Subject: Powered shoulder exoskeleton for a movement laboratory

We are an integrator fitting out one rehabilitation laboratory. It needs an upper limb shoulder exoskeleton: a machine worn on the trunk that carries and moves both upper arms while a volunteer sits or stands. We expect to take two a year.

At each upper arm it must support 3.5 kg through a half-hour session. It should lift the arm sideways from 20° below level to 40° above, at 40°/s. With the arm level, it should swing it from 20° behind the plane of the shoulders to 70° ahead, at 25°/s. At switch-on it must know where both arms are without moving them.

The volunteers are of slight build, with chests up to 175 mm deep and upper arms up to 320 mm round. The worn mass may be 7 kg. The machine works between handrails 1 m apart, with the wearer's elbows bent, indoors and dry.

If power fails, the arms must sink no faster than 30°/s. The wearer must be able to get out alone, without power, wherever the arms stand, with a pull of no more than 20 N. Someone will lean on the lower end of travel; allow 45 N m about the shoulder without damage. Empty, the arms should fold lower for storage, but never with a person inside.

The laboratory's bench provides 12 V, 110 W, the stop button and the controller. Its socket takes a 12-way plug of 4.2 mm pitch, with 12 V, ground and one serial line for each powered axis.

A university mechanical workshop will build it. It can't have moulds or dies made for two machines, and one technician assembles it with hand tools.

## Design

**Where the axes can go**

Each arm needs two powered axes, lift and fore-and-aft swing. The lift axis can run fore and aft behind the shoulder, where there is room for a drive. The swing axis is harder, because it should pass down through the shoulder itself. A real pivot above the shoulder with a cranked arm would do it, but the pivot tilts with the lift. At 45° up, a pivot 100 mm above the arm has moved about 70 mm toward the neck. So I put the swing on arcs: two half circles of 224 mm outside radius, one above and one below the arm, with a carriage running round them. Their centre is in the body and needs no hardware there.

The lift axis is toed in 12°, because the cage narrows toward the chest. A swing of −35° to +65° on the arcs then runs from 23° behind the shoulders' plane to 77° ahead. The two axes miss each other by 48 mm, so with the shoulder on the lift axis the cuff creeps 267 − 243 = 24 mm along the arm at 65° forward. It swivels freely by ±15°, but the creep stays open: foam and skin must be shown to bear it, or the cuff must slide.

The cage is 25 × 3 mm aluminium bar: two shoulder bands joined by hinged hoops at two levels. The upper chest has 197 mm fore and aft, measured over the pivot screw's head.

**Lifting, and sinking without power**

The worst lift is level and straight out. The cuff is 48 + 219 = 267 mm from the axis, so 3.5 kg asks 9.2 N m. Arcs, carriage and cuff add about 3, which makes 12 N m.

A worm gear would hold that without power, but then the arm stays up when it should sink. I use four spur stages: 100/13 × 64/16 × 48/12 × 56/12 = 574 : 1. The second and third stages share a 24 mm centre distance, so the idler runs on the main shaft's tail and the case stays short. A 30 mN m motor gives 0.030 × 574 × 0.8 = 13.8 N m, and 4,800 rpm becomes 50°/s.

Because the train can be driven backward, the motor can brake. A relay drops without power and puts two 2.7 Ω resistors across it, each by its own contact. With the winding's 1.6 Ω there are 2.95 Ω in the loop, and at 19 mN m/A damping is (0.019 × 574)² / 2.95 = 40 N m s, so 12 N m sinks at about 17°/s. If one relay contact fails it is 25°/s, where resistors of 5.6 Ω would give 42. The controller proves the brake before every session.

A tolerance ring under the first wheel slips at 0.4 N m, about 35 N m at the arm with friction, and spares the gears if the wearer forces the lift. The angle sensor reads the output shaft, so a slip loses nothing and the angle is known at switch-on.

The output shaft runs in a 6901 and a 698 bearing. The front half of the gear case is aluminium, because its threads and dowels carry the lift's torque. The rear half is acetal. A second link on a 6802 bearing carries the arcs' front end.

**A stop that also folds away**

At −23° the arm's centre line clears the side band by 55 mm, and half the cuff's opening is 44 mm. A few degrees lower, the arm meets the band. Empty arcs may go on to −40°. A fixed stop can't do both, so two sprung Ø8 pins slide in the gear case and run in tracks milled in the rear link. The tracks are 5 mm deep down to −23° and 2 mm deep beyond. Keys push the pins back from inside the cage, where the wearer's body is. The tracks are closed, in a whole disc, so no finger reaches the stop.

At 45 N m each pin, 25 mm from the axis, takes 900 N, which puts 900 / (8 × 3) = 38 MPa on the track's end, against 193 at yield. The link's 48 × 6 mm leg sees 45,000 / (0.307 × 48 × 6²) = 85 MPa of torsion, against 111 at yield. The shoulder band, with all of it on the section through one pair of screws, has 180 MPa. That is why the band is 6061-T6, which yields at 240, while the hoops are 6063.

**Round the arm**

The swing is hardest with the arm lifted 45° and 65° forward. Arm, carriage and cuff weigh 41 N, and 41 × 0.707 × 0.219 × 0.906 = 5.8 N m. A curved rack would need teeth over nearly 400 mm of arc. Instead the upper arc is a rolled I section, and a rubber tyre drives on its web. The ratio is 216.5 / 11.3 = 19.2, so a 0.4 N m, 97 rpm servo gives 6.7 N m at 0.87 efficiency, and 30°/s.

A lever presses a ball bearing against the web's other side: 70 N × 42 / 26 = 113 N. At a friction of 0.6 the tyre holds 68 N, and the 11 N m peak asks 51. Rubber creeps, so position comes from 21 reed switches under the lower arc, one every 5°. These are absolute too. Without power a relay puts 2.2 Ω across the servo.

Five grooved acetal wheels guide the carriage, two on the rail and three on the flat lower arc. The upper ones sit in slots, to take up play.

**Getting in and out**

The cuff is an oval, 89 × 129 mm inside its foam and 360 mm round. Its rear half is a gate on loose-pin hinges, the same as the cage's. One cord draws both hairpin clips at 7 N each, so 14 N, and the gate comes off in any pose. Two clips on the left of the chest open the cage like a vest.

**Building two**

Nothing here needs a mould or a die. Bands and cuffs are flat bar bent over formers or rolled. Links, plates and the lower arc are laser-cut sheet, some of it folded, which asks generous bend radii. Gear cases and lugs are milled, pins and rollers turned, and gears hobbed. The driver's cover is sintered nylon. Hinges, clips, bearings, motor and servo are bought.

The cage goes together first. Each back drive is built on the bench from its front case rearward, then screwed to its plate. The carriage is built with four of its wheels, and the rail is run into it with the pinch lever held back. The lower arc and the fifth wheel follow, and lugs and end plates close the arcs. Four screws at each end take an arm off again, once its leads are freed. Each drive has three leads to the 12-way plug. The servos' leads are 1.05 m long from their clamps, and the longest route asks 0.93.

**Against the brief**

The glued fits asked about under the workshop aren't in the model that follows.

- Payload of 3.5 kg: met on rated torque, 13.8 against 12 N m and 6.7 against 5.8. Heat over half an hour is to be tested.
- Lift range and speed: met, −23° to +45° at 50°/s, for −20° to +40° at 40.
- Swing range and speed: met, 23° behind to 77° ahead at 30°/s, for 20° and 70° at 25.
- Position at switch-on: met, to within one reed's 5° on the swing.
- Chest: met, 197 mm for 175. Arm: met, 360 mm round for 320, but a thick arm must flatten to leave through the 89 mm mouth. To be tested.
- Mass: 5.5 kg estimated. Adding up the pieces gives 6.3, still under 7. To be weighed.
- Width: met, about 0.90 m over the leads at the widest pose, between rails 1 m apart. Sitting: the links' nut plates reach about 140 mm behind the shoulder bands, so the seat's back must end below them. Does the laboratory's?
- Sinking: met, at 17°/s with a sound brake, where 30 is allowed. With one contact failed, one resistor and the winding give 12 × 4.3 / (0.019 × 574)² = 0.43 rad/s, or 25°/s. With both closed the first surge from no-load speed is 12 / 2.95 = 4.1 A. Each relay contact takes half of that, and is rated for 5 A. The plugs are rated for 3 A, but rotor and arm have about 1.1 kg m² at the lift axis, and 1.1 / 40 = 0.03 s, so the surge is under 3 A after about 0.01 s. The swing's creep on its own resistor is to be tested.
- Release: 14 N of the 20 by calculation, in any pose, for the clips' snap alone. The pins' friction under the arm's weight and a thick arm's squeeze has to be added. To be tested.
- 45 N m on the stop: link and pins hold by calculation. The end plates' bending isn't shown, and a flange tip of the rail and a corner of the shoulder band come close to yield. All three have to be worked out before this is tested.
- Folding when empty: met, to −40°. The keys aren't in the model yet, and must be too long to go in beside any wearer.
- Supply: met, 2 × (1.6 + 2.2) A × 12 V = 91 W in normal use. The back drives are limited to 2.0 A, because 2.4 A would take 110 W and leave nothing for relays and boards. At the limit 2 × (2.0 + 2.2) A × 12 V = 101 W leaves 9 W for them, and the lift still has 17 N m. Plug: met, 4 × 3 leads in 12 ways at 4.2 mm. The bench also needs a 3 A fuse for each drive and a clamp for fed-back current. Can the buyer fit them?
- Workshop: met, with no moulds or dies, if the rail's 24 × 12 × 3 mm I section is in stock; if not, it must be milled. Hand tools alone: missed, because the gears, and the bearings that sit in metal, are pressed on and need a bench press. May the technician use the workshop's, or must all of these but the first wheel, whose clutch glue would lock, become glued slip fits, whose grip has to be worked out?

Weak spots that the brief allows: the arm can't hang straight down, neither axis has a holding brake, and the drives aren't sealed. Besides the cuff's creep, one is still open: the hinged cage relies on the wearer's body to keep its shape, and how hard it presses there must be worked out before release. Tyre wear and grip need running hours.

design.py (build123d, millimetres) builds the pieces and their assembly, and ends with product, the parts list, where each made piece names the folder of its shop programs. Its other words: bodies: what moves as one, the first standing still; joins: how the copies of a body hold; joints: a tree, each at 0 in the pose drawn; stops: copies that meet at the end of a range; couples: gears, screws, belts and cables; followers: pushed along until they touch; springs: their two ends; cables: drawn only; order: each copy with the way it comes from, and how far; show: about six seconds of the product at work; stands: false if it is held, hung or bolted down; mounted: what a wall, door or bench holds; carries: the load of its use; yearly: how many are made in a year; spec: the ratings, loads, sizes and flows of such a product; drives: what moves each axis; tools: tool points with their payload. Part 1 of 3:

FILE: design.py
"""Body-worn exoskeleton for both shoulders.

A cage of flat bar hangs on the shoulders. On each side a back drive lifts a pair of arcs sideways,
a carriage runs along the arcs to swing the arm fore and aft, and the cuff swivels in the carriage.
"""
import math

from build123d import *


# ---------------------------------------------------------------- pose
RIGHT, LEFT = SIDES = (1, -1)
LIFT = {RIGHT: -22, LEFT: -39}  # arcs above level
SWING = {RIGHT: 21, LEFT: 32}  # carriage ahead of the middle of the rail
SWIVEL_LIMIT, DOOR_LIMIT, CHEST_LIMIT = 15, 90, 45
# On both sides two sprung latch pins end the lift at LIFT_BOTTOM, where the arm's centre line is 55 mm off the side band.
# Empty arcs fold on down to LIFT_PARK when keys push the pins back, from the cage's inside, so never while it is worn.
LIFT_TOP, LIFT_BOTTOM, LIFT_PARK = 45, -23, -40
PARKED = {side: LIFT[side] < LIFT_BOTTOM for side in SIDES}
LIFT_RANGE = {side: (LIFT_PARK if PARKED[side] else LIFT_BOTTOM, LIFT_TOP) for side in SIDES}
SWING_SETTINGS = (15, 35, 65)  # from the middle: the swing's front pin has all three, its rear pin the first two
SWING_RANGE = (-SWING_SETTINGS[1], SWING_SETTINGS[2])  # from 23 degrees behind the shoulders' plane to 77 ahead of it

# ---------------------------------------------------------------- cage
BAR_W, BAR_T = 25, 3
HOOP_Z, HOOPS = 260, (0, 105)  # lower hoop above the plug; both hoops above the lower one
UPRIGHT_X, TOE_IN = 138, 12  # the shoulder bands close in toward the chest
CAGE_DEPTH, CHEST_DEPTH, CREST = 235, 210, 303
BACK_R, CHEST_R, CROWN_ANGLE = 40, 48, 25
RAMP_Z, RAMP_R, RAMP_ANGLE = 122, 60, 20  # the front leg steps out over the chest
SIDE_LEAN, BACK_LEAN, CHEST_LEAN = 64, 10, 15  # ends of a hoop band against its chord
BAND_FLAT = 15
HINGE_L, LEAF_W, LEAF_T, KNUCKLE_R, KNUCKLE_L = 25, 13, 1, 2, 8
HINGE_GAP, HINGE_PLAY = 2.5, 0.1
HINGE_HOLES = [(8.5, -7), (8.5, 7)]
HINGE_X = BAR_W / 2 + HINGE_GAP
CLIP_D, CLIP_LEG, CLIP_EYE_Z, CLIP_EYE_R = 1.9, 24, 21, 4
# the bowed leg is set 1.8 mm further than it sits and presses the knuckles with 5 N; its steep shoulder lets go at 7 N
CLIP_WAIST, CLIP_BOW, CLIP_TIP = (1.8, 14.4), (KNUCKLE_R + CLIP_D / 2, 13.1), (5.5, -23)

# ---------------------------------------------------------------- back drive (z runs rearward from the upright)
AXIS_X, AXIS_Z = -5, 230  # the lift axis against the foot of the rear upright
SHEET_T, SHEET_R = 3, 4  # thin plates and their inside bend radius
PLATE_T, PLATE_R = 5, 6.5  # front link and nut plate
LINK_T, LINK_R = 6, 9  # the rear link: 94 MPa of torsion when the wearer bears on the stop with 50 N m, and it yields at 111
CORNER_R = 3
CASE_R, CASE_L, CASE_H = 34, 100, 50
CASE_FRONT, CASE_SPLIT, CASE_BACK = 16.5, 33.5, 58
FRONT_FLOOR, REAR_FLOOR, HOLLOW_FLOOR = 23, 50.5, 54
EAR, EAR_R, CASE_FILLET = (-26, 24.5), 5, 5.5
CASE_SCREWS = [(x, k * y) for x, y in (EAR, (-86, 18)) for k in (1, -1)]
CASE_SCREW_SEAT, HEAD_ROOM_D = CASE_BACK - 1.5, 6
DOWELS = [(-46, 21), (-46, -21)]
DOWEL_D, DOWEL_L = 3, 10
FEET, FOOT_W, FOOT_L = (-85, -46), 12, 38
FOOT_SCREWS = [(x, y) for x in FEET for y in (13, -13)]
FOOT_DOWELS, FOOT_DOWEL_DEPTH = [(x, 0) for x in FEET], DOWEL_L - SHEET_T + 1  # they take the lift's torque into the plate
INSERT_D, INSERT_L = 4, 5.7  # heat-set brass threads in the acetal rear case
END_SCREWS, END_SCREW_Z = (9, -9), 25
UPRIGHT_SCREWS = [(x - AXIS_X, y) for x in (6.5, -6.5) for y in (13, 0, -13)]
PLATE_H, END_FLANGE, TOP_FLANGE, TOP_FLANGE_END, FOLD_RELIEF = 42, 50, 28, -40, 0.5
# The latch pins slide in the gear case and run in closed tracks in the link's hub, where no finger reaches; the gap there is 5.5.
# At 50 N m each has 1000 N, and the track's round end 42 MPa (9 under the resting arm)
LATCH_R, LATCH_ANGLES = 25, (115, 245)
LATCH_D, LATCH_L, LATCH_HOLE, LATCH_VENT_D = 8, 12.5, (5, 9), 2
LATCH_BOSS_D, LATCH_BOSS_Z, LATCH_FLOOR_Z = 13, 11.5, 22
TRACK_W, TRACK_DEPTH, PARK_DEPTH, KEY_HOLE_D = 8.2, 5, 2, 3  # a pin can't go back far enough to leave the shallow end
LATCH_SPRING_WIRE, LATCH_SPRING_D, LATCH_SPRING_COILS, LATCH_SPRING_FREE = 0.4, 4.5, 10, 19  # 2.5 N when the pin is out

# Four spur stages from the motor to the output, 574 : 1 in all
# module, pinion teeth, wheel teeth, profile shift of the pinion (the wheel has the opposite)
STAGES = {1: (0.4, 13, 100, 0.3), 2: (0.6, 16, 64, 0.3), 3: (0.8, 12, 48, 0.4), 4: (1, 12, 56, 0.4)}
WHEEL_Z = {1: (46, 49), 2: (41, 45), 3: (34, 40), 4: (24, 33)}
PINION_Z = {1: (45.5, 50), 2: (40.1, 46), 3: (33.5, 41), 4: (24.1, 34)}
WHEEL_BORE = {1: 9, 2: 7, 3: 8, 4: 11}
# The first wheel sits on a tolerance ring, the lift's overload clutch. The motor's peak asks 0.28 N m of it; it slips at 0.4,
# which is 35 N m from the wearer's side. The angle sensor is on the output, so a slip loses no position
TOLERANCE_RING_BORE = 8
PRESSURE_ANGLE, BACKLASH = 20, 0.05
PRESS, LIGHT_PRESS, BEARING_PRESS, PLASTIC_PRESS = 0.03, 0.02, 0.01, 0.08  # interference, on the diameter
RUNNING, SLIDING, GLUE_GAP = 0.04, 0.015, 0.03  # play, on the diameter
CENTRES = {n: m * (z1 + z2) / 2 for n, (m, z1, z2, _) in STAGES.items()}
RATIOS = {n: z2 / z1 for n, (_, z1, z2, _) in STAGES.items()}
MAIN_X = -CENTRES[4]  # main shaft; the idler runs on its tail
LAY_X = MAIN_X - CENTRES[3]
MOTOR_X = MAIN_X + CENTRES[1]
OUTPUT_ROOM_R, GEAR_ROOM_R, SCREW_ROOM_W = 29.5, 20.75, 6.5
BUSH_BORE, BUSH_D, BUSH_L, BUSH_FLANGE_D, BUSH_FLANGE_T = 5, 7, 4, 10, 1  # PTFE-lined: it bears 60 MPa, has 23 at peak torque and 47 as the clutch slips
JOURNAL_D, JOURNAL_Z, END_PLAY = BUSH_BORE - RUNNING, (19, 54.5), 0.1
FRONT_BEARING, TAIL_BEARING = (12, 24, 6), (8, 19, 6)  # 6901 and 698
PIVOT_BEARING, WHEEL_BEARING = (15, 24, 5), (5, 16, 5)  # 6802 and 625
LIP_D, LIP_T, RELIEF_D, HUB_BOSS_D = 21, 1, 16, 14.5
FLANGE_D, FLANGE_T, PILOT_D, PILOT_L, FLANGE_SCREW_R = 30, 5, 8, 4, 10
KEY_W, KEY_L, KEY_DEPTH, KEYWAY_DEPTH, KEYWAY_R = 4, 8, 2.5, 1.9, 0.5  # DIN 6885 key, 4 x 4
WEB_HOLE_D, WEB_HOLE_R, WEB_HOLES = 12, 16.5, 6
LEAD_IN = 0.3
MOTOR_D, MOTOR_L, MOTOR_Z, MOTOR_SHAFT_D, MOTOR_BOSS_D = 29, 45, 54, 2.3, 8
MOTOR_SCREWS, TERMINALS = [(0, 8.5), (0, -8.5)], [(0, 10.5), (0, -10.5)]
MOTOR_SEAT_D, TERMINAL_D, TERMINAL_L, END_CAP_L, SOLDER_D = 29.4, 2, 2, 1.5, 5
# a magnet in the output shaft's tail and a sensor behind it give the lift's angle from the moment that power comes
ANGLE_MAGNET_D, ANGLE_MAGNET_L, ANGLE_MAGNET_SEAT, SENSOR_GAP = 6, 4, 1, 1  # it stands well out of the steel, which draws off its field
SENSOR_D, SENSOR_L, SENSOR_LEAD_X, SENSOR_LEAD_D = 11, 6, 6.3, 3
BOARD_T = 1.6
ENCODER_Z = MOTOR_Z + MOTOR_L + END_CAP_L
ENCODER_D, ENCODER_HOLE_D, TERMINAL_HOLE_D = 31, 4, TERMINAL_D + 0.2
ENCODER_TAB, ENCODER_TAB_Y, ENCODER_SOCKET = (-35, -9), (-10, 17.5), (-25, 13.5)
MAGNET_RING_D, MAGNET_RING_L, MAGNET_RING_GAP, HALL_R = 14, 3, 2, 5.5  # the ring runs 0.9 over the two Hall latches
COVER_L, COVER_H, COVER_WALL, COVER_POST_D = 58, 26, 2, 7
COVER_X = -CASE_L + COVER_L / 2
COVER_SCREWS = [(x, y) for x in (25, -25) for y in (21, -21)]
COVER_SEAT = 24.5
PANEL, PANEL_X, PANEL_DEPTH = (38, 34), -6, 0.5  # sunk panel in the cover's face
RIB_XS, RIB_W, RIB_H = (-20, 4, 15), 3, 1.5
PORT_X, PORT_BOSS_D, PORT_BOSS_H = 21, 7, 3  # a screw closes the way to the board's programming pad
DRIVER_L, DRIVER_W, DRIVER_BOSS_D, DRIVER_BOSS_H = 52, 34, 5.5, 6
DRIVER_HOLES, DRIVER_HOLE_D = [(x, y) for x in (22, -22) for y in (13.5, -13.5)], 2.4
DRIVER_Z = COVER_H - COVER_WALL - DRIVER_BOSS_H  # solder side; the parts face the gear case
PIN_PITCH, PLUG_H, PLUG_L, TOP_PLUG_H = 2.5, 6, 14, 9  # JST XH and XA
PLUG_LOCK = (6, 5, 1.5)  # the XA plug's latch
CLAMP_X, CLAMP_Z, CLAMP_W, CLAMP_T, CLAMP_GRIP = -92, 42, 8, 3.5, 1.6  # strain relief under the gear case
BUS_PINS, MOTOR_PINS, SENSOR_PINS = (-8, 8), 18.75, -8  # pin rows of the sockets

# ---------------------------------------------------------------- links and arcs
LINK_Z, LINK_U, LINK_W, HUB_R = 5, 36, 48, 35
FRONT_LINK_W, PIVOT_GAP, PIVOT_FOOT_D, PIVOT_FOOT_T, PIVOT_SHOULDER_D = 30, 7, 20, 3, 17.5
PIVOT_WASHER = (5.5, 18, 2)  # ISO 7094; it clamps the bearing's inner ring
END_PLATE_U, END_PLATE_T = LINK_U + LINK_T, 6
ARC_U, ARC_Y, ARC_R = END_PLATE_U + END_PLATE_T, 96, 224  # centre and outside radius of both arcs
ARC_W, END_PLATE_L = 38, 158
END_Y = ARC_R - ARC_W / 2
LINK_SCREWS = [(x, y) for x in (10, -10) for y in (9, -9)]
NUT_PLATE_L, NUT_PLATE_W, NUT_PLATE_SHIFT = 62, 40, 8
RAIL_H, RAIL_W, RAIL_T = 24, 12, 3
RAIL_R, RAIL_Z = ARC_R - RAIL_W / 2, END_PLATE_L / 2 - RAIL_H / 2
WEB_R = RAIL_R - RAIL_T / 2
RAIL_HOLE, RAIL_HOLES = (2, 2), 5  # small holes along the top flange
LUG_L, LUG_H, LUG_FOOT, LUG_PITCH, LUG_SCREW_ANGLES = 44, 17.5, 12, 12, (4.5, 10)  # two M5 to the web and two to the end plate
LOWER_Z, TAB_H, TAB_SCREW_Z, TAB_SCREWS = -75, 24, 16, (10, -10)
STOP_D, STOP_L, STOP_FOOT_T, BUFFER_D = 8, 8, 2.5, 12  # a pin in a rubber sleeve at each end of the swing
BUFFER_H, BUFFER_R = STOP_L - STOP_FOOT_T, ARC_R - 28
# The swing's absolute scale: a chain of reed switches and resistors under the lower arc. The carriage's magnet closes those
# within 11 mm of it, and they lie 18 apart
SCALE_R, SCALE_W, REED_PITCH, SCALE_END = 209.5, 13, 5, 5.5  # pitch and end in degrees
SCALE_MIDDLE, SCALE_HALF = sum(SWING_RANGE) / 2, (SWING_RANGE[1] - SWING_RANGE[0]) / 2
SCALE_SOCKET, SCALE_SOCKET_ANGLE = (7, 5.8, 4.3), SCALE_HALF + 4.5  # JST GH
ARC_CLIP_ANGLES, LINK_TIE_X = (-61, -49), 28  # they hold the scale's lead, under the lower arc and on the end plate
TIE_W, TIE_T, TIE_HEAD, SCALE_LEAD_D = 2.5, 1, 4.5, 2.5

# ---------------------------------------------------------------- carriage and cuff
CUFF_R, CUFF_W, CUFF_T, PAD_T = ARC_R - 5, 40, 4, 2  # 89 x 129 and 360 mm round inside the pads; all screws end short of the foam
# The cuff's rear half is a gate on two of the cage's hinges, which lie under the carriage plates. One cord draws both clips;
# the gate falls away and leaves the cuff open over its whole height
SWIVEL_Y, CUFF_NOSE, CUFF_HINGE_X, GATE_FLAT, CUFF_CLIP_TURN, PAD_GAP = 8, 6, -19, 13, 80, 0.5
CUFF_PLAY, SLEEVE_LEAD_IN = 0.8, 0.2
PLATE_GAP = 4  # between a carriage plate and its arc
UPPER_Z = RAIL_Z - RAIL_H / 2 - PLATE_GAP - SHEET_T / 2
UNDER_Z = LOWER_Z + SHEET_T + PLATE_GAP + SHEET_T / 2
POST_D, POST_L = 10, UPPER_Z - UNDER_Z - SHEET_T
SLEEVE_D, SLEEVE_L, SLEEVE_FLANGE_D, SLEEVE_FLANGE_T = 6, 9.5, 11, 5.7
SLEEVE_WASHER = (3.2, 9, 0.8)  # outside each plate, so that the cuff ties the plates together
CUFF_Z, CUFF_H = (UPPER_Z + UNDER_Z) / 2, POST_L - 2 * SLEEVE_FLANGE_T - CUFF_PLAY
POST_Y = SWIVEL_Y + (CUFF_NOSE + (CUFF_H + POST_D) / 2) / math.cos(math.radians(SWIVEL_LIMIT))  # the post is the cuff's stop
GUIDE_D, GUIDE_W, GROOVE_D, GROOVE_W, GUIDE_LIP_D, GUIDE_ANGLE = 26, 8, 21, 3.2, 13.5, 12
GROOVE_FLARE = 0.5  # each flank leans out, so that the arc bears only at the groove's root
SPACER_D, SPACER_L = 8, PLATE_GAP + SHEET_T / 2 - WHEEL_BEARING[2] / 2
GUIDE_R = ARC_R + GROOVE_D / 2
OUTER_GUIDES = [(GUIDE_R * math.cos(math.radians(GUIDE_ANGLE)) - CUFF_R, k * GUIDE_R * math.sin(math.radians(GUIDE_ANGLE))) for k in (1, -1)]
AXLE_SLOT = (7, 5.3)  # the upper wheels slide in these to take up the play
INNER_GUIDE = (ARC_R - ARC_W - GROOVE_D / 2 - CUFF_R, 0)
TYRE_D, TYRE_W, TYRE_SQUEEZE, DRUM_D, NECK_D = 24, 14, 0.7, 16, 12
ROLLER_X = WEB_R - TYRE_D / 2 + TYRE_SQUEEZE - CUFF_R
# A sprung lever presses a ball bearing on the web, opposite the tyre: 70 N x 42 / 26 = 113 N, within 9% over 0.4 mm of twist or wear
PINCH_X = WEB_R + RAIL_T + WHEEL_BEARING[1] / 2 - CUFF_R
LEVER_X, LEVER_Y, LEVER_H, LEVER_WINDOW = (4, 16), (-32, 26), 14, (20, 5.6)
LEVER_PIVOT, LEVER_BORE, LEVER_POST_D, LEVER_PLAY, LEVER_SWING = (10, -26), 6, 10, 0.2, 2
SPRING_Y, SPRING_SEAT, SPRING_PLAY = 16, 2, 0.5
SPRING_WIRE, SPRING_D, SPRING_COILS, SPRING_FREE = 1.5, 10, 9, 35.5  # 9.3 N/mm
BRACKET_W, BRACKET_X, BRACKET_FOOT_X, BRACKET_TOP = 52, (-39, 45), 21, 84
BRACKET_SCREWS = [(28, 19), (28, -19)]
WINDOW_L, WINDOW_W, WINDOW_X = 54, 27, -1
SERVO_L, SERVO_W, SERVO_H, SERVO_NOSE, SERVO_EAR_T = 50, 32, 38, 11.5, 3
SERVO_SCREWS = [(x, y) for x in (-4, 22) for y in (20, -20)]
SERVO_SHAFT_D, SERVO_SHAFT_L, SERVO_FLAT, SET_SCREW_Z = 6, 14, 2.5, 78
SERVO_PLUG, SERVO_PLUG_AT, SERVO_TAB = (10, 8, 5), (31, 18), (4, 20, 3)
BRAKE_X, BRAKE_W, BRAKE_LEAD_X, BRAKE_LEAD_HOLE_D = (-16, 21), 17, -13.5, 1.1  # the servo's brake board, inside the bracket
UNDER_HALF_W, MAGNET_D, MAGNET_X = 30, 10, END_Y - CUFF_R
NOSE_Y = 85
UPPER_OUTLINE = [(-26, -22), (-1, -58), (21, -58), (45, -26), (45, 26), (21, 58), (8, NOSE_Y), (-9, NOSE_Y), (-26, 22)]
UNDER_OUTLINE = [(-54, -UNDER_HALF_W), (-12, -UNDER_HALF_W), (1, -56), (21, -56), (21, 56), (8, NOSE_Y), (-9, NOSE_Y), (-12, UNDER_HALF_W), (-54, UNDER_HALF_W)]
OUTLINE_R = 6
BUFFER_LEAD = math.degrees(math.asin((UNDER_HALF_W + BUFFER_D / 2) / BUFFER_R))  # from the carriage's middle to the pin that it meets
TIE_ANGLE = -SWING_SETTINGS[2] - BUFFER_LEAD  # the lead's tie shuts the rearmost stop hole, which serves only the other hand
CABLE_CLIP, CABLE_SLOT = (12, 14, 6), (8.5, 3.5)
BASE_PLUG, BASE_PLUG_AT, BASE_PITCH = (27, 10, 22), (40, -70), 4.2

# ---------------------------------------------------------------- screws
PITCH = {2.5: 0.45, 3: 0.5, 4: 0.7, 5: 0.8}
CLEAR = {2.5: 2.9, 3: 3.4, 4: 4.5, 5: 5.5}
SCREW_BORE = {3: 3.1, 5: 5.1}  # close fit of a sleeve on its screw
SUNK_D = {3: 6.8, 4: 9}  # countersinks for ISO 10642
DRILL_POINT = 0.3  # height of a 118 degree point, in diameters
TAP_DEPTH = {"case": 8, "end": 8, "foot": 10.5, "lug": 9, "web": 10.5, "post": 10.5, "lever foot": 8.5, "lever top": 6.5}
UP = (Align.CENTER, Align.CENTER, Align.MIN)
DOWN = (Align.CENTER, Align.CENTER, Align.MAX)


def tap_drill(d):
    return round(d - PITCH[d], 2)


def drill_depth(d, depth):
    """Full-diameter depth of the pilot hole under a blind thread."""
    return depth + 2 * PITCH[d]


def turned(profile):
    """The half section of a round piece, from (radius, z) corners."""
    with BuildSketch(Plane.XZ) as section:
        with BuildLine():
            Polyline(*profile, close=True)
        make_face()
    return section.sketch


def stepped(steps, start, bore=0, lead=(LEAD_IN, LEAD_IN)):
    """Corners of a shaft along z: (diameter, end) for each step, with a lead-in at both ends."""
    corners, z = [], start
    for d, end in steps:
        corners += [(d / 2, z), (d / 2, end)]
        z = end
    (r0, z0), (r1, z1) = corners[0], corners[-1]
    first = [(r0 - lead[0], z0), (r0, z0 + lead[0])] if lead[0] else [(r0, z0)]
    last = [(r1, z1 - lead[1]), (r1 - lead[1], z1)] if lead[1] else [(r1, z1)]
    return [(bore / 2, z0), *first, *corners[1:-1], *last, (bore / 2, z1)]


def blind_hole(d, depth):
    """A drilled hole with its point, down from z = 0."""
    with BuildPart() as hole:
        revolve(turned([(0, 0), (d / 2, 0), (d / 2, -depth), (0, -depth - DRILL_POINT * d)]), Axis.Z)
    return hole.part


def blind_thread(d, depth):
    with BuildPart() as hole:
        add(blind_hole(tap_drill(d), drill_depth(d, depth)))
        Cylinder(d / 2, depth, align=DOWN)
    return hole.part


def seat(d, depth):
    """A flat-bottomed bore with its lead-in, down from z = 0."""
    with BuildPart() as bore:
        revolve(turned([(0, 0), (d / 2 + LEAD_IN, 0), (d / 2, -LEAD_IN), (d / 2, -depth), (0, -depth)]), Axis.Z)
    return bore.part


def at(points, z):
    return [(x, y, z) for x, y in points]


def polar(radius, angle):
    return radius * math.cos(math.radians(angle)), radius * math.sin(math.radians(angle))


def bar_path(start, heading, moves):
    """Centre line of a bent bar in the XZ plane. A move is a length, or (angle to the left, radius)."""
    here, way = Vector(start), Vector(1, 0).rotate(Axis.Z, heading)
    with BuildLine() as path:
        for move in moves:
            if isinstance(move, tuple):
                angle, radius = move
                centre = here + way.rotate(Axis.Z, math.copysign(90, angle)) * radius
                middle, end = (centre + (here - centre).rotate(Axis.Z, a) for a in (angle / 2, angle))
                ThreePointArc(here, middle, end)
                way = way.rotate(Axis.Z, angle)
            else:
                end = here + way * move
                Line(here, end)
            here = end
    return Plane.XZ * path.wire()


def bent_bar(route, width, thickness=BAR_T):
    (x, z), heading, _ = route
    way = (math.cos(math.radians(heading)), 0, math.sin(math.radians(heading)))
    path = bar_path(*route)
    with BuildPart() as bar:
        with BuildSketch(Plane((x, 0, z), x_dir=(0, 1, 0), z_dir=way)):
            Rectangle(width, thickness)
        sweep(path=path)
    return bar.part


def bend_section(centre, radius, thickness, start, plane=Plane.XZ):
    """A quarter ring: the section of a square bend, from the angle start."""
    with BuildSketch(plane) as ring:
        with Locations(centre):
            Circle(radius + thickness)
            Circle(radius, mode=Mode.SUBTRACT)
        with Locations(Pos(*centre) * Rot(0, 0, start)):
            Rectangle(2 * (radius + thickness), 2 * (radius + thickness), align=Align.MIN, mode=Mode.INTERSECT)
    return ring.sketch


# ================================================================ frames
# Everything is laid out for the right side; a left copy is the same piece turned over.
def facing(origin, x_dir, z_dir):
    return Plane(origin, x_dir=x_dir, z_dir=z_dir).location


def hand(side, place):
    """The place on that side of a piece that is symmetric about its own XZ plane."""
    plane = Plane(place)
    return facing(*((side * v.X, v.Y, v.Z) for v in (plane.origin, plane.x_dir, plane.z_dir)))


def point(side, place, x=0, y=0, z=0):
    p = (place * Pos(x, y, z)).position
    return [round(side * p.X, 4), round(p.Y, 4), round(p.Z, 4)]


def way(side, place, x=0, y=0, z=0):
    v = (place * Pos(x, y, z)).position - place.position
    return [round(side * v.X, 6), round(v.Y, 6), round(v.Z, 6)]


OVER = Rot(180, 0, 0)
BAND = Pos(UPRIGHT_X, 0, HOOP_Z) * Rot(0, 0, TOE_IN)  # x outward, y forward
DRIVE = BAND * Pos(AXIS_X, 0, AXIS_Z) * Rot(90, 0, 0)  # z rearward along the lift axis
MOTOR = DRIVE * Pos(MOTOR_X, 0, MOTOR_Z)
COVER = DRIVE * Pos(COVER_X, 0, CASE_BACK)
DRIVER = COVER * Pos(0, 0, DRIVER_Z) * OVER
ENCODER = DRIVE * Pos(MOTOR_X, 0, ENCODER_Z)
PIVOT = DRIVE * Pos(0, 0, -CHEST_DEPTH) * OVER  # z forward from the front leg
UPRIGHT_FACES = [BAND * facing((0, y, z), (1, 0, 0), (0, out, 0)) for z in HOOPS for y, out in ((-KNUCKLE_R, -1), (CAGE_DEPTH + KNUCKLE_R, 1))]
SIDE_LEAVES = [face * Pos(HINGE_X, 0, 0) * Rot(0, 0, 180) for face in UPRIGHT_FACES]
CROSS_LEAVES = [face * Pos(-HINGE_X, 0, 0) for face in UPRIGHT_FACES]
SIDE_SPAN, BACK_SPAN, CHEST_SPAN = CAGE_DEPTH + 2 * KNUCKLE_R, 2 * CROSS_LEAVES[0].position.X, 2 * CROSS_LEAVES[1].position.X
SIDE_BANDS = [BAND * facing((HINGE_X, CAGE_DEPTH / 2, z), (0, 1, 0), (1, 0, 0)) for z in HOOPS]
BACK_BANDS = [facing((0, CROSS_LEAVES[0].position.Y, HOOP_Z + z), (-1, 0, 0), (0, -1, 0)) for z in HOOPS]
CHEST_BANDS = [facing((0, CROSS_LEAVES[1].position.Y, HOOP_Z + z), (-1, 0, 0), (0, 1, 0)) for z in HOOPS]


def band_ends(span, lean):
    """The hinge flaps at the two ends of a hoop band."""
    return [Rot(0, 0, turn) * Pos(-span / 2, 0, 0) * Rot(0, -lean, 0) for turn in (0, 180)]


SIDE_FLAPS = [band * end for band in SIDE_BANDS for end in band_ends(SIDE_SPAN, SIDE_LEAN)]
CROSS_FLAPS = [flap for back, chest in zip(BACK_BANDS, CHEST_BANDS)
               for flap in (back * band_ends(BACK_SPAN, BACK_LEAN)[0], chest * band_ends(CHEST_SPAN, CHEST_LEAN)[0])]


def hinge_screws(leaves):
    return [leaf * Pos(x, y, LEAF_T - KNUCKLE_R) for leaf in leaves for x, y in HINGE_HOLES]


def clip_places(leaves):
    return [facing(leaf.position, Plane(leaf).z_dir, (0, 0, 1)) for leaf in leaves]


def arm(side):
    return DRIVE * Rot(0, 0, LIFT[side])


def latch_depth(side):
    return PARK_DEPTH if PARKED[side] else TRACK_DEPTH


def latches(side):
    """The tips of the two latch pins, on the floor of their tracks."""
    return [DRIVE * Pos(x, y, FLANGE_Z - latch_depth(side)) for x, y in LATCHES]


def latch_seats():
    """The bottoms of the pins' bores; z points at the pin."""
    return [DRIVE * Pos(x, y, LATCH_FLOOR_Z) * OVER for x, y in LATCHES]


def front_link(side):
    return arm(side) * Pos(0, 0, -CHEST_DEPTH - PIVOT_GAP) * OVER


def arcs(side):
    """Centre of the arcs: x outward, y forward, z along the swing axis."""
    return arm(side) * Pos(ARC_U, 0, -ARC_Y) * Rot(-90, 0, 0)


def end_plates(side):
    """Outer faces of the rear and the front end plate: x up the plate, z outward."""
    return [arcs(side) * facing((0, y, 0), (0, 0, 1), (1, 0, 0)) for y in (-END_Y, END_Y)]


def lugs(side):
    return [arcs(side) * Pos(0, 0, RAIL_Z) * turn for turn in (OVER, Pos())]


def carriage(side):
    return arcs(side) * Rot(0, 0, SWING[side]) * Pos(CUFF_R, 0, 0)


def guides(side):
    """Where the five guide wheels' spacers stand; z points away from the cuff."""
    upper = [Pos(x, y, UPPER_Z + SHEET_T / 2) for x, y in OUTER_GUIDES]
    under = [Pos(x, y, UNDER_Z - SHEET_T / 2) * OVER for x, y in (*OUTER_GUIDES, INNER_GUIDE)]
    return [carriage(side) * place for place in upper + under]


def servo(side):
    return carriage(side) * Pos(ROLLER_X, 0, BRACKET_TOP)


def servo_plug(side):
    """In the rearward one of the servo's two bus sockets."""
    return servo(side) * Pos(SERVO_PLUG_AT[0], 2 - SERVO_W / 2, SERVO_PLUG_AT[1])


def lever(side):
    """On the pinch bearing's axle: x forward along the lever, z outward."""
    return carriage(side) * facing((PINCH_X, 0, RAIL_Z), (0, 1, 0), (1, 0, 0))


def lever_post(side):
    return carriage(side) * Pos(*LEVER_PIVOT, BRACKET_Z)


def spring_seat(side):
    """Inside the bracket's wall; z points at the lever."""
    return carriage(side) * facing((BRACKET_X[1] - SHEET_T, SPRING_Y, RAIL_Z), (0, 1, 0), (-1, 0, 0))


def brake_board(side):
    """Inside the bracket's wall, on the hole that the other hand's spring would use: x forward, z inward."""
    return spring_seat(side) * Pos(-2 * SPRING_Y, 0, 0)


def lead_clamps(side):
    """Under the gear case, and outside the carriage's wall."""
    return [DRIVE * CLAMP_HOLES[0], brake_board(side) * Pos(0, 0, -SHEET_T) * OVER]


def cuff(side):
    """The cuff's own y runs along the arm, its x forward."""
    return carriage(side) * Pos(0, SWIVEL_Y, CUFF_Z) * Rot(0, 0, 90)


def cuff_ends(side):
    return [cuff(side) * place for place in CUFF_HOLES]


def under_arc(side, angle):
    """On the lower arc's underside: x runs rearward along the arc, z down."""
    return arcs(side) * Rot(0, 0, angle) * Pos(SCALE_R, 0, LOWER_Z) * Rot(0, 0, -90) * OVER


def scale_board(side):
    return arcs(side) * Rot(0, 0, SCALE_MIDDLE) * Pos(0, 0, LOWER_Z) * OVER


def scale_socket(side):
    return under_arc(side, SCALE_MIDDLE - SCALE_SOCKET_ANGLE) * Pos(0, 0, BOARD_T)


def buffers(side):
    return [arcs(side) * Rot(0, 0, end + math.copysign(BUFFER_LEAD, end)) * Pos(BUFFER_R, 0, LOWER_Z + SHEET_T) for end in SWING_RANGE]


def cable_clips(side):
    """On the motor plate's top flange, and under the lower arc."""
    return [DRIVE * facing((TOP_FLANGE_END - 12, PLATE_H / 2 + FOLD_RELIEF + SHEET_R + SHEET_T, 18), (1, 0, 0), (0, 1, 0)),
            *(under_arc(side, angle) for angle in ARC_CLIP_ANGLES)]


def link_tie(side):
    """Its loop lies across the rear end plate, above the link; z points inward."""
    return end_plates(side)[0] * facing((LINK_TIE_X, 0, 0), (0, 1, 0), (0, 0, -1))


def cable_tie(side):
    """Its loop lies across the lower arc, z up."""
    return arcs(side) * Rot(0, 0, TIE_ANGLE) * Pos(END_Y, 0, LOWER_Z)


def gear_places(side):
    """Main shaft, layshaft, idler and motor, each turned so that its pinion meshes with the wheel before."""
    places, angle, x = {}, LIFT[side], 0
    for stage, next_x in ((4, MAIN_X), (3, LAY_X), (2, MAIN_X), (1, MOTOR_X)):
        toward = 180 if next_x < x else 0
        angle, x = toward + 180 + 180 / STAGES[stage][1] - (angle - toward) * RATIOS[stage], next_x
        places[stage] = DRIVE * Pos(x, 0, 0) * Rot(0, 0, angle % 360)
    return places


FLANGE_SCREWS = [polar(FLANGE_SCREW_R, angle) for angle in range(45, 360, 90)]
BUS_SOCKETS = [Pos(BUS_PINS[0], k * BUS_PINS[1], BOARD_T) * Rot(0, 0, k * 90) for k in (1, -1)]
MOTOR_SOCKET = Pos(MOTOR_PINS, 0, BOARD_T)
SENSOR_SOCKET = Pos(SENSOR_PINS, 0, BOARD_T)
LATCHES = [polar(LATCH_R, angle) for angle in LATCH_ANGLES]


# ================================================================ cage
def shoulder_route():
    ramp = math.radians(RAMP_ANGLE)
    slope = (CAGE_DEPTH - CHEST_DEPTH - 2 * RAMP_R * (1 - math.cos(ramp))) / math.sin(ramp)
    ramp_top = RAMP_Z + 2 * RAMP_R * math.sin(ramp) + slope * math.cos(ramp)
    sin, cos = math.sin(math.radians(CROWN_ANGLE)), math.cos(math.radians(CROWN_ANGLE))
    crown_r = (CHEST_DEPTH - BAR_T - (BACK_R + CHEST_R) * (1 - sin)) / (2 * sin)
    eaves, foot = CREST - BAR_T / 2 - crown_r * (1 - cos), -BAR_W / 2
    return (BAR_T / 2, foot), 90, [
        eaves - BACK_R * cos - foot, (CROWN_ANGLE - 90, BACK_R), (-2 * CROWN_ANGLE, crown_r), (CROWN_ANGLE - 90, CHEST_R),
        eaves - CHEST_R * cos - ramp_top, (RAMP_ANGLE, RAMP_R), slope, (-RAMP_ANGLE, RAMP_R), RAMP_Z - foot]


def shoulder_holes():
    """The M3 holes for the hinges and the motor plate, each on the band's outer face."""
    hinge = [(k * (HINGE_X - x), z + y) for x, y in HINGE_HOLES for k in (1, -1) for z in HOOPS]
    plate = [(AXIS_X + x, AXIS_Z + y) for x, y in UPRIGHT_SCREWS]
    return [Pos(0, y, z) * Rot(0, -90, 0) for y, z in hinge + plate] + [Pos(CAGE_DEPTH, y, z) * Rot(0, 90, 0) for y, z in hinge]


def pivot_hole(side):
    return Pos(CHEST_DEPTH, -side * AXIS_X, AXIS_Z) * Rot(0, 90, 0)


def shoulder_band(side):
    with BuildPart() as band:
        add(bent_bar(shoulder_route(), BAR_W))
        with Locations(*shoulder_holes()):
            Cylinder(3 / 2, BAR_T, align=DOWN, mode=Mode.SUBTRACT)
        with Locations(pivot_hole(side)):
            Cylinder(CLEAR[5] / 2, BAR_T, align=DOWN, mode=Mode.SUBTRACT)
    return band.part


def make_right_shoulder_band():
    return shoulder_band(RIGHT)


def make_left_shoulder_band():
    return shoulder_band(LEFT)


def hoop_route(span, lean):
    inset, angle = KNUCKLE_R + BAR_T / 2, math.radians(lean)
    start = (band_ends(span, lean)[0] * Pos(HINGE_GAP, 0, -inset)).position
    radius = (span / 2 - (HINGE_GAP + BAND_FLAT) * math.cos(angle)) / math.sin(angle) - inset
    return (start.X, start.Z), lean, [BAND_FLAT, (-2 * lean, radius), BAND_FLAT]


def hoop_holes(span, lean):
    return [end * Pos(x, y, -KNUCKLE_R) for end in band_ends(span, lean) for x, y in HINGE_HOLES]


def hoop_band(span, lean):
    with BuildPart() as band:
        add(bent_bar(hoop_route(span, lean), BAR_W))
        with Locations(*hoop_holes(span, lean)):
            Cylinder(3 / 2, BAR_T, align=DOWN, mode=Mode.SUBTRACT)
    return band.part


def make_side_band():
    return hoop_band(SIDE_SPAN, SIDE_LEAN)


def make_back_band():
    return hoop_band(BACK_SPAN, BACK_LEAN)


def make_chest_band():
    return hoop_band(CHEST_SPAN, CHEST_LEAN)


def hinge_half(knuckles):
    """Half of a loose-pin hinge, the pin along y; knuckles: (middle, length)."""
    with BuildPart() as half:
        with BuildSketch(Plane.XY.offset(-KNUCKLE_R)) as leaf:
            with Locations((KNUCKLE_R + HINGE_PLAY, 0)):
                Rectangle(LEAF_W - KNUCKLE_R - HINGE_PLAY, HINGE_L, align=(Align.MIN, Align.CENTER))
            fillet(leaf.vertices().group_by(Axis.X)[-1], LEAF_T)
            for y, length in knuckles:
                with Locations((0, y)):
                    Rectangle(2 * KNUCKLE_R, length, align=(Align.MIN, Align.CENTER))
            with Locations(*HINGE_HOLES):
                Circle(CLEAR[3] / 2, mode=Mode.SUBTRACT)
        extrude(amount=LEAF_T)
        for y, length in knuckles:
            with Locations(Pos(0, y, 0) * Rot(90, 0, 0)):
                Cylinder(KNUCKLE_R, length)
        Cylinder(KNUCKLE_R - LEAF_T - RUNNING / 4, HINGE_L, rotation=(90, 0, 0), mode=Mode.SUBTRACT)
    return half.part


def make_hinge_leaf():
    length = (HINGE_L - KNUCKLE_L) / 2 - HINGE_PLAY
    return hinge_half([(k * (HINGE_L - length) / 2, length) for k in (1, -1)])


def make_hinge_flap():
    return hinge_half([(0, KNUCKLE_L)])


def make_hinge_clip():
    """A hairpin cotter: its straight leg is the hinge pin, its bowed leg straddles the knuckles."""
    (waist_x, waist_z), (bow_x, bow_z) = CLIP_WAIST, CLIP_BOW
    eye = 2 * CLIP_EYE_R
    with BuildPart() as clip:
        with BuildLine(Plane.XZ) as wire:
            Line((0, -CLIP_LEG), (0, CLIP_EYE_Z))
            RadiusArc((0, CLIP_EYE_Z), (eye, CLIP_EYE_Z), CLIP_EYE_R)
            FilletPolyline((eye, CLIP_EYE_Z), (eye, CLIP_EYE_Z - 2), (bow_x, bow_z + 3), (bow_x, -bow_z),
                           (waist_x, -waist_z), CLIP_TIP, radius=1.5)
        with BuildSketch(Plane.XY.offset(-CLIP_LEG)):
            Circle(CLIP_D / 2)
        sweep(path=wire.wire())
    return clip.part


# ================================================================ back drive
def motor_plate(top):
    """The bracket between upright and gear case; top is the side (+y or -y) of its stiffening flange."""
    fold_x, fold_y, fold_z = -CASE_L + SHEET_R, PLATE_H / 2 + FOLD_RELIEF, SHEET_T + SHEET_R
    with BuildPart() as plate:
        with BuildSketch() as base:
            with Locations((fold_x, 0)):
                Rectangle(BAR_W / 2 - AXIS_X - fold_x, PLATE_H, align=(Align.MIN, Align.CENTER))
            fillet(base.vertices().group_by(Axis.X)[-1], CORNER_R)
            with Locations(*FOOT_SCREWS):
                Circle(CLEAR[4] / 2, mode=Mode.SUBTRACT)
            with Locations(*FOOT_DOWELS):
                Circle((DOWEL_D + RUNNING) / 2, mode=Mode.SUBTRACT)
        extrude(amount=SHEET_T)
        with Locations(*at(UPRIGHT_SCREWS, SHEET_T)):
            CounterSinkHole(CLEAR[3] / 2, SUNK_D[3] / 2, SHEET_T, 90)
        extrude(bend_section((fold_x, fold_z), SHEET_R, SHEET_T, 180), amount=PLATE_H / 2, both=True)
        with BuildSketch(Plane.YZ.offset(-CASE_L - SHEET_T)) as end:
            with Locations((0, fold_z)):
                Rectangle(PLATE_H, END_FLANGE - fold_z, align=(Align.CENTER, Align.MIN))
            fillet(end.vertices().group_by(Axis.Y)[-1], CORNER_R)
            with Locations(*[(y, END_SCREW_Z) for y in END_SCREWS]):
                Circle(CLEAR[3] / 2, mode=Mode.SUBTRACT)
        extrude(amount=SHEET_T)
        start, length = fold_x + SHEET_T, TOP_FLANGE_END - fold_x - SHEET_T
        with Locations((start, PLATE_H / 2)):
            Box(length, FOLD_RELIEF, SHEET_T, align=Align.MIN)
        extrude(bend_section((fold_y, fold_z), SHEET_R, SHEET_T, 270, Plane.YZ.offset(start)), amount=length)
        with BuildSketch(Plane.XZ.offset(-fold_y - SHEET_R - SHEET_T)) as flange:
            with Locations((start, fold_z)):
                Rectangle(length, TOP_FLANGE - fold_z, align=Align.MIN)
            fillet(flange.vertices().group_by(Axis.Y)[-1], CORNER_R)
        extrude(amount=SHEET_T)
        if top < 0:
            mirror(about=Plane.XZ, mode=Mode.REPLACE)
    return plate.part


def make_right_motor_plate():
    return motor_plate(RIGHT)


def make_left_motor_plate():
    return motor_plate(LEFT)


def case_outline():
    with BuildSketch() as outline:
        Rectangle(CASE_L, CASE_H, align=(Align.MAX, Align.CENTER))
        Circle(CASE_R)
        with Locations(*CASE_SCREWS[:2]):
            Circle(EAR_R)
        fillet([v for v in outline.vertices() if -CASE_L / 2 < v.X < 0 and abs(v.Y) > CASE_H / 2 - 0.1], CASE_FILLET)
        fillet(outline.vertices().group_by(Axis.X)[0], CORNER_R)
    return outline.sketch


def front_room():
    with BuildSketch() as room:
        Circle(OUTPUT_ROOM_R)
        with Locations((MAIN_X, 0), (LAY_X, 0)):
            Circle(GEAR_ROOM_R)
    return room.sketch


def rear_room():
    with BuildSketch() as room:
        with Locations((MAIN_X, 0), (LAY_X, 0)):
            Circle(GEAR_ROOM_R)
        with Locations(*[(MOTOR_X - SCREW_ROOM_W, y) for _, y in MOTOR_SCREWS]):
            SlotCenterToCenter(2 * SCREW_ROOM_W, SCREW_ROOM_W)
    return room.sketch


def rear_hollow():
    """A crescent that lightens the round end, behind the output wheel."""
    inner = TAIL_BEARING[1] / 2 + CASE_R - OUTPUT_ROOM_R
    with BuildSketch() as hollow:
        SlotArc(CenterArc((0, 0), (inner + OUTPUT_ROOM_R) / 2, -60, 120, mode=Mode.PRIVATE), OUTPUT_ROOM_R - inner)
    return hollow.sketch


def case_feet():
    with BuildSketch() as feet:
        with Locations(*[(x, 0) for x in FEET]):
            RectangleRounded(FOOT_W, FOOT_L, CORNER_R)
    return feet.sketch


def latch_bosses():
    with BuildSketch() as bosses:
        with Locations(*LATCHES):
            Circle(LATCH_BOSS_D / 2)
    return bosses.sketch


DOWEL_DEPTH = DOWEL_L / 2 + 1.5
END_HOLES = [Pos(-CASE_L, y, END_SCREW_Z) * Rot(0, -90, 0) for y in END_SCREWS]
CLAMP_HOLES = [facing((CLAMP_X, k * CASE_H / 2, CLAMP_Z), (1, 0, 0), (0, k, 0)) for k in (-1, 1)]  # one on each side, so a case fits either shoulder
FRONT_SEAT_Z = CASE_FRONT + LIP_T
HUB_BOSS_Z = FRONT_SEAT_Z + FRONT_BEARING[2]
REAR_BEARING_Z = WHEEL_Z[3][0]
REAR_SEAT_Z = REAR_BEARING_Z + TAIL_BEARING[2]
RELIEF_Z, PINION_ROOM_Z = REAR_SEAT_Z + 1, PINION_Z[1][0] - 1
ANGLE_MAGNET_Z, ANGLE_MAGNET_HOLE = REAR_SEAT_Z - ANGLE_MAGNET_SEAT, (ANGLE_MAGNET_D + 0.05, ANGLE_MAGNET_SEAT)
SENSOR_Z = ANGLE_MAGNET_Z + ANGLE_MAGNET_L + SENSOR_GAP
COVER_HOLES = [Pos(COVER_X + x, y, CASE_BACK) for x, y in COVER_SCREWS]
INSERT_HOLE = (INSERT_D, INSERT_L + 2)


def make_front_case():
    """Aluminium: its threads, dowels and seats carry the lift's whole torque."""
    with BuildPart() as case:
        extrude(Plane.XY.offset(CASE_FRONT) * case_outline(), amount=CASE_SPLIT - CASE_FRONT)
        extrude(Plane.XY.offset(SHEET_T) * case_feet(), amount=CASE_FRONT - SHEET_T)
        extrude(Plane.XY.offset(FRONT_FLOOR) * front_room(), amount=CASE_SPLIT - FRONT_FLOOR, mode=Mode.SUBTRACT)
        extrude(Plane.XY.offset(LATCH_BOSS_Z) * latch_bosses(), amount=CASE_FRONT - LATCH_BOSS_Z)
        with Locations(*[Pos(x, y, LATCH_BOSS_Z) * OVER for x, y in LATCHES]):
            add(seat(LATCH_D, LATCH_FLOOR_Z - LATCH_BOSS_Z), mode=Mode.SUBTRACT)
            Hole(LATCH_VENT_D / 2, FRONT_FLOOR - LATCH_BOSS_Z)
        with Locations((0, 0, FRONT_FLOOR)):
            Hole(LIP_D / 2)
            add(seat(FRONT_BEARING[1] - BEARING_PRESS, FRONT_FLOOR - FRONT_SEAT_Z), mode=Mode.SUBTRACT)
        with Locations((MAIN_X, 0, FRONT_FLOOR), (LAY_X, 0, FRONT_FLOOR)):
            add(seat(BUSH_D - PRESS, FRONT_FLOOR - CASE_FRONT), mode=Mode.SUBTRACT)
        with Locations(*at(CASE_SCREWS, CASE_SPLIT)):
            add(blind_thread(3, TAP_DEPTH["case"]), mode=Mode.SUBTRACT)
        with Locations(*at(DOWELS, CASE_SPLIT)):
            add(blind_hole(DOWEL_D - LIGHT_PRESS, DOWEL_DEPTH), mode=Mode.SUBTRACT)
        with Locations(*[Pos(x, y, SHEET_T) * OVER for x, y in FOOT_DOWELS]):
            add(blind_hole(DOWEL_D - LIGHT_PRESS, FOOT_DOWEL_DEPTH), mode=Mode.SUBTRACT)
        with Locations(*[Pos(x, y, SHEET_T) * OVER for x, y in FOOT_SCREWS]):
            add(blind_thread(4, TAP_DEPTH["foot"]), mode=Mode.SUBTRACT)
        with Locations(*END_HOLES):
            add(blind_thread(3, TAP_DEPTH["end"]), mode=Mode.SUBTRACT)
    return case.part


def make_rear_case():
    with BuildPart() as case:
        extrude(Plane.XY.offset(CASE_SPLIT) * case_outline(), amount=CASE_BACK - CASE_SPLIT)
        extrude(Plane.XY.offset(CASE_SPLIT) * rear_room(), amount=REAR_FLOOR - CASE_SPLIT, mode=Mode.SUBTRACT)
        extrude(Plane.XY.offset(CASE_SPLIT) * rear_hollow(), amount=HOLLOW_FLOOR - CASE_SPLIT, mode=Mode.SUBTRACT)
        with Locations(Pos(0, 0, CASE_SPLIT) * OVER):
            add(seat(TAIL_BEARING[1] - PLASTIC_PRESS, REAR_SEAT_Z - CASE_SPLIT), mode=Mode.SUBTRACT)
            Cylinder(RELIEF_D / 2, RELIEF_Z - CASE_SPLIT, align=DOWN, mode=Mode.SUBTRACT)
            Cylinder((SENSOR_D - PLASTIC_PRESS) / 2, SENSOR_Z + SENSOR_L - CASE_SPLIT, align=DOWN, mode=Mode.SUBTRACT)
        with Locations((SENSOR_LEAD_X, 0, CASE_BACK)):
            Hole(SENSOR_LEAD_D / 2)
        with Locations((MOTOR_X, 0, CASE_BACK)):
            add(seat(MOTOR_SEAT_D, CASE_BACK - MOTOR_Z), mode=Mode.SUBTRACT)
            Cylinder(MOTOR_BOSS_D / 2, CASE_BACK - PINION_ROOM_Z, align=DOWN, mode=Mode.SUBTRACT)
            with Locations(*MOTOR_SCREWS):
                Hole(CLEAR[2.5] / 2)
        with Locations(*[Pos(x, 0, REAR_FLOOR) * OVER for x in (MAIN_X, LAY_X)]):
            add(seat(BUSH_D - PLASTIC_PRESS, CASE_BACK - REAR_FLOOR), mode=Mode.SUBTRACT)
        with Locations(*at(CASE_SCREWS, CASE_BACK)):
            CounterBoreHole(CLEAR[3] / 2, HEAD_ROOM_D / 2, CASE_BACK - CASE_SCREW_SEAT)
        with Locations(*CLAMP_HOLES, *COVER_HOLES):
            add(blind_hole(*INSERT_HOLE), mode=Mode.SUBTRACT)
        with Locations(*[Pos(x, y, CASE_SPLIT) * OVER for x, y in DOWELS]):
            add(blind_hole(DOWEL_D + RUNNING, DOWEL_DEPTH), mode=Mode.SUBTRACT)
    return case.part


def gear(stage, wheel):
    """Module, teeth, shift and the two faces of a stage's wheel or pinion."""
    module, pinion_teeth, wheel_teeth, shift = STAGES[stage]
    return (module, wheel_teeth, -shift, *WHEEL_Z[stage]) if wheel else (module, pinion_teeth, shift, *PINION_Z[stage])


def tip_d(stage, wheel):
    module, teeth, shift, *_ = gear(stage, wheel)
    return module * (teeth + 2 + 2 * shift)

def toothed(stage, wheel):
    """Involute teeth, the first one on +x."""
    module, teeth, shift, front, back = gear(stage, wheel)
    pressure, pitch_r = math.radians(PRESSURE_ANGLE), module * teeth / 2
    base, root, tip = pitch_r * math.cos(pressure), pitch_r - (1.25 - shift) * module, tip_d(stage, wheel) / 2
    half = (module * (math.pi / 2 + 2 * shift * math.tan(pressure)) - BACKLASH) / 2 / pitch_r + math.tan(pressure) - pressure

    def flank(radius, tooth, k):
        roll = math.acos(min(base / radius, 1))
        angle = 2 * math.pi * tooth / teeth + k * (half - math.tan(roll) + roll)
        return radius * math.cos(angle), radius * math.sin(angle)

    foot = max(base, root)
    radii = (foot, foot + 0.4 * (tip - foot), tip)
    edges = []
    for tooth in range(teeth):
        for k in (-1, 1):
            edges.append(Edge.make_three_point_arc(*(flank(r, tooth, k) for r in radii)))
            if root < base:
                edges.append(Edge.make_line(flank(root, tooth, k), flank(base, tooth, k)))
        edges += [Edge.make_line(flank(tip, tooth, -1), flank(tip, tooth, 1)), Edge.make_line(flank(root, tooth, 1), flank(root, tooth + 1, -1))]
    with BuildPart() as rim:
        extrude(Pos(0, 0, front) * Face(Wire(edges)), amount=back - front, dir=(0, 0, 1))
    return rim.part


def plain_wheel(stage):
    with BuildPart() as wheel:
        add(toothed(stage, True))
        with Locations(Pos(0, 0, WHEEL_Z[stage][0]) * OVER):
            add(seat(WHEEL_BORE[stage], CASE_BACK), mode=Mode.SUBTRACT)
    return wheel.part


def make_first_wheel():
    return plain_wheel(1)


def make_second_wheel():
    return plain_wheel(2)


def make_third_wheel():
    return plain_wheel(3)


def keyway_section():
    """Round in its corners, for the quench."""
    with BuildSketch() as section:
        Rectangle(WHEEL_BORE[4] / 2 + KEYWAY_DEPTH, KEY_W, align=(Align.MIN, Align.CENTER))
        fillet(section.vertices().group_by(Axis.X)[-1], KEYWAY_R)
    return section.sketch


def make_output_wheel():
    with BuildPart() as wheel:
        add(toothed(4, True))
        with Locations((0, 0, HUB_BOSS_Z)):
            Cylinder(HUB_BOSS_D / 2, WHEEL_Z[4][0] - HUB_BOSS_Z, align=UP)
        with Locations(Pos(0, 0, HUB_BOSS_Z) * OVER):
            add(seat(WHEEL_BORE[4], CASE_BACK), mode=Mode.SUBTRACT)
        extrude(keyway_section(), amount=CASE_BACK, mode=Mode.SUBTRACT)
        with PolarLocations(WEB_HOLE_R, WEB_HOLES, start_angle=180 / WEB_HOLES):
            Hole(WEB_HOLE_D / 2, CASE_BACK)
    return wheel.part


def make_motor_pinion():
    with BuildPart() as pinion:
        add(toothed(1, False))
        with Locations((0, 0, PINION_Z[1][1])):
            add(seat(MOTOR_SHAFT_D - LIGHT_PRESS, CASE_BACK), mode=Mode.SUBTRACT)
    return pinion.part


THRUST_Z = (FRONT_FLOOR + BUSH_FLANGE_T + END_PLAY, REAR_FLOOR - BUSH_FLANGE_T - END_PLAY)
IDLER_STEPS = [(TOLERANCE_RING_BORE + PRESS, THRUST_Z[1])]
LAY_STEPS = [(JOURNAL_D, THRUST_Z[0]), (WHEEL_BORE[2], PINION_Z[3][1]), (WHEEL_BORE[2] + PRESS, WHEEL_Z[2][1]),
             (WHEEL_BORE[2] - 0.5, THRUST_Z[1]), (JOURNAL_D, JOURNAL_Z[1])]
MAIN_STEPS = [(JOURNAL_D, PINION_Z[4][1]), (WHEEL_BORE[3] + PRESS, WHEEL_Z[3][1]), (JOURNAL_D, JOURNAL_Z[1])]
FLANGE_Z = LINK_Z + LINK_T
OUTPUT_STEPS = [(PILOT_D - RUNNING, FLANGE_Z), (FLANGE_D, FLANGE_Z + FLANGE_T), (HUB_BOSS_D, FRONT_SEAT_Z),
                (FRONT_BEARING[0] + BEARING_PRESS, HUB_BOSS_Z), (WHEEL_BORE[4] + PRESS, REAR_BEARING_Z - END_PLAY), (TAIL_BEARING[0] - SLIDING, REAR_SEAT_Z)]
KEY = Pos(WHEEL_BORE[4] / 2 - KEY_DEPTH, 0, sum(WHEEL_Z[4]) / 2) * Rot(0, 90, 0)


def make_idler_pinion():
    with BuildPart() as pinion:
        add(toothed(2, False))
        revolve(turned(stepped(IDLER_STEPS, PINION_Z[2][1], lead=(0, LEAD_IN))), Axis.Z)
        with Locations((0, 0, THRUST_Z[1])):
            add(seat(BUSH_BORE, CASE_BACK), mode=Mode.SUBTRACT)
    return pinion.part


def make_tolerance_ring():
    front, back = WHEEL_Z[1]
    return ring(TOLERANCE_RING_BORE, WHEEL_BORE[1] + PRESS, back - front)


def make_layshaft():
    with BuildPart() as shaft:
        revolve(turned(stepped(LAY_STEPS, JOURNAL_Z[0])), Axis.Z)
        add(toothed(3, False))
    return shaft.part


def make_main_shaft():
    with BuildPart() as shaft:
        revolve(turned(stepped(MAIN_STEPS, JOURNAL_Z[0])), Axis.Z)
        add(toothed(4, False))
    return shaft.part


def make_key():
    with BuildPart() as key:
        with BuildSketch():
            SlotOverall(KEY_L, KEY_W)
        extrude(amount=KEY_W)
    return key.part


def make_output_shaft():
    with BuildPart() as shaft:
        revolve(turned(stepped(OUTPUT_STEPS, FLANGE_Z - PILOT_L)), Axis.Z)
        with Locations(*at(FLANGE_SCREWS, FLANGE_Z)):
            Cylinder(4 / 2, FLANGE_T, align=UP, mode=Mode.SUBTRACT)
        with Locations(KEY):
            add(make_key(), mode=Mode.SUBTRACT)
        with Locations((0, 0, REAR_SEAT_Z)):
            add(blind_hole(*ANGLE_MAGNET_HOLE), mode=Mode.SUBTRACT)
    return shaft.part


def make_angle_sensor():
    """A potted puck, its face on z = 0; the rib that its lead leaves by clocks it in the case."""
    with BuildPart() as sensor:
        revolve(turned(stepped([(SENSOR_D, SENSOR_L)], 0)), Axis.Z)
        with Locations((SENSOR_LEAD_X, 0)):
            Cylinder((SENSOR_LEAD_D - 0.2) / 2, SENSOR_L, align=UP)
    return sensor.part


LATCH_STEPS = [(LATCH_D - RUNNING, LATCH_L)]


def make_latch_pin():
    """Its tip is z = 0; the spring sits in its tail."""
    bore, depth = LATCH_HOLE
    with BuildPart() as latch:
        revolve(turned(stepped(LATCH_STEPS, 0)), Axis.Z)
        with Locations((0, 0, LATCH_L)):
            Hole(bore / 2, depth)
    return latch.part


def latch_spring_l(side):
    """The same spring on both sides; it sits shorter where the arcs are folded."""
    return LATCH_FLOOR_Z - FLANGE_Z + latch_depth(side) - LATCH_L + LATCH_HOLE[1]


def latch_spring(side):
    return ring(LATCH_SPRING_D - 2 * LATCH_SPRING_WIRE, LATCH_SPRING_D, latch_spring_l(side))


def make_right_latch_spring():
    return latch_spring(RIGHT)


def make_left_latch_spring():
    return latch_spring(LEFT)


def socket_w(ways):
    return (ways + 1) * PIN_PITCH


def make_cover():
    """The box over the driver board, open toward the gear case, with a notch for each plug; air rises through the notches."""
    room, notch = COVER_H - COVER_WALL, socket_w(6) + 1
    with BuildPart() as cover:
        with BuildSketch():
            RectangleRounded(COVER_L, CASE_H, CORNER_R)
        extrude(amount=COVER_H)
        chamfer(cover.edges().group_by(Axis.Z)[-1], 1)
        with BuildSketch(Plane.XY.offset(COVER_H)):
            with Locations((PANEL_X, 0)):
                RectangleRounded(*PANEL, 2)
        extrude(amount=-PANEL_DEPTH, mode=Mode.SUBTRACT)
        with Locations(*[(x, 0) for x in RIB_XS]):
            Box(RIB_W, CASE_H + 2 * RIB_H, DRIVER_Z, align=UP)
        with BuildSketch():
            RectangleRounded(COVER_L - 2 * COVER_WALL, CASE_H - 2 * COVER_WALL, 1)
            with Locations(*COVER_SCREWS):
                RectangleRounded(COVER_POST_D, COVER_POST_D, 1, mode=Mode.SUBTRACT)
        extrude(amount=room, mode=Mode.SUBTRACT)
        with Locations(*at(DRIVER_HOLES, room)):
            Cylinder(DRIVER_BOSS_D / 2, DRIVER_BOSS_H, align=DOWN)
            Cylinder(1.7 / 2, DRIVER_BOSS_H, align=DOWN, mode=Mode.SUBTRACT)
        with Locations((PORT_X, 0, COVER_H)):
            Cylinder(PORT_BOSS_D / 2, COVER_WALL + PORT_BOSS_H, align=DOWN)
            Hole(2.3 / 2)
        with Locations(*at(COVER_SCREWS, COVER_H)):
            CounterBoreHole(CLEAR[3] / 2, HEAD_ROOM_D / 2, COVER_H - COVER_SEAT)
        with BuildSketch():
            with Locations((BUS_PINS[0], 0)):
                Rectangle(notch, CASE_H)
            with Locations((COVER_L / 2, 0)):
                Rectangle(3 * COVER_WALL, notch)
        extrude(amount=DRIVER_Z - BOARD_T + 0.5, mode=Mode.SUBTRACT)
    return cover.part


def driver_outline():
    with BuildSketch() as outline:
        RectangleRounded(DRIVER_L, DRIVER_W, 2)
    return outline.sketch


def make_driver_board():
    with BuildPart() as board:
        extrude(driver_outline(), amount=BOARD_T)
        with Locations(*DRIVER_HOLES):
            Hole(DRIVER_HOLE_D / 2)
    return board.part


def encoder_outline(top):
    """A disc on the motor's end, with a tab for the socket; top is the side (+y or -y) of the socket."""
    (x0, x1), (y0, y1) = ENCODER_TAB, ENCODER_TAB_Y
    with BuildSketch() as outline:
        with Locations(((x0 + x1) / 2, top * (y0 + y1) / 2)):
            RectangleRounded(x1 - x0, y1 - y0, 2)
        Circle(ENCODER_D / 2)
        fillet([v for v in outline.vertices() if abs(math.hypot(v.X, v.Y) - ENCODER_D / 2) < 0.01 and v.X < 0], 1)
    return outline.sketch


def encoder_board(top):
    with BuildPart() as board:
        extrude(encoder_outline(top), amount=BOARD_T)
        Hole(ENCODER_HOLE_D / 2)
        with Locations(*TERMINALS):
            Hole(TERMINAL_HOLE_D / 2)
    return board.part


def make_right_encoder_board():
    return encoder_board(RIGHT)


def make_left_encoder_board():
    return encoder_board(LEFT)
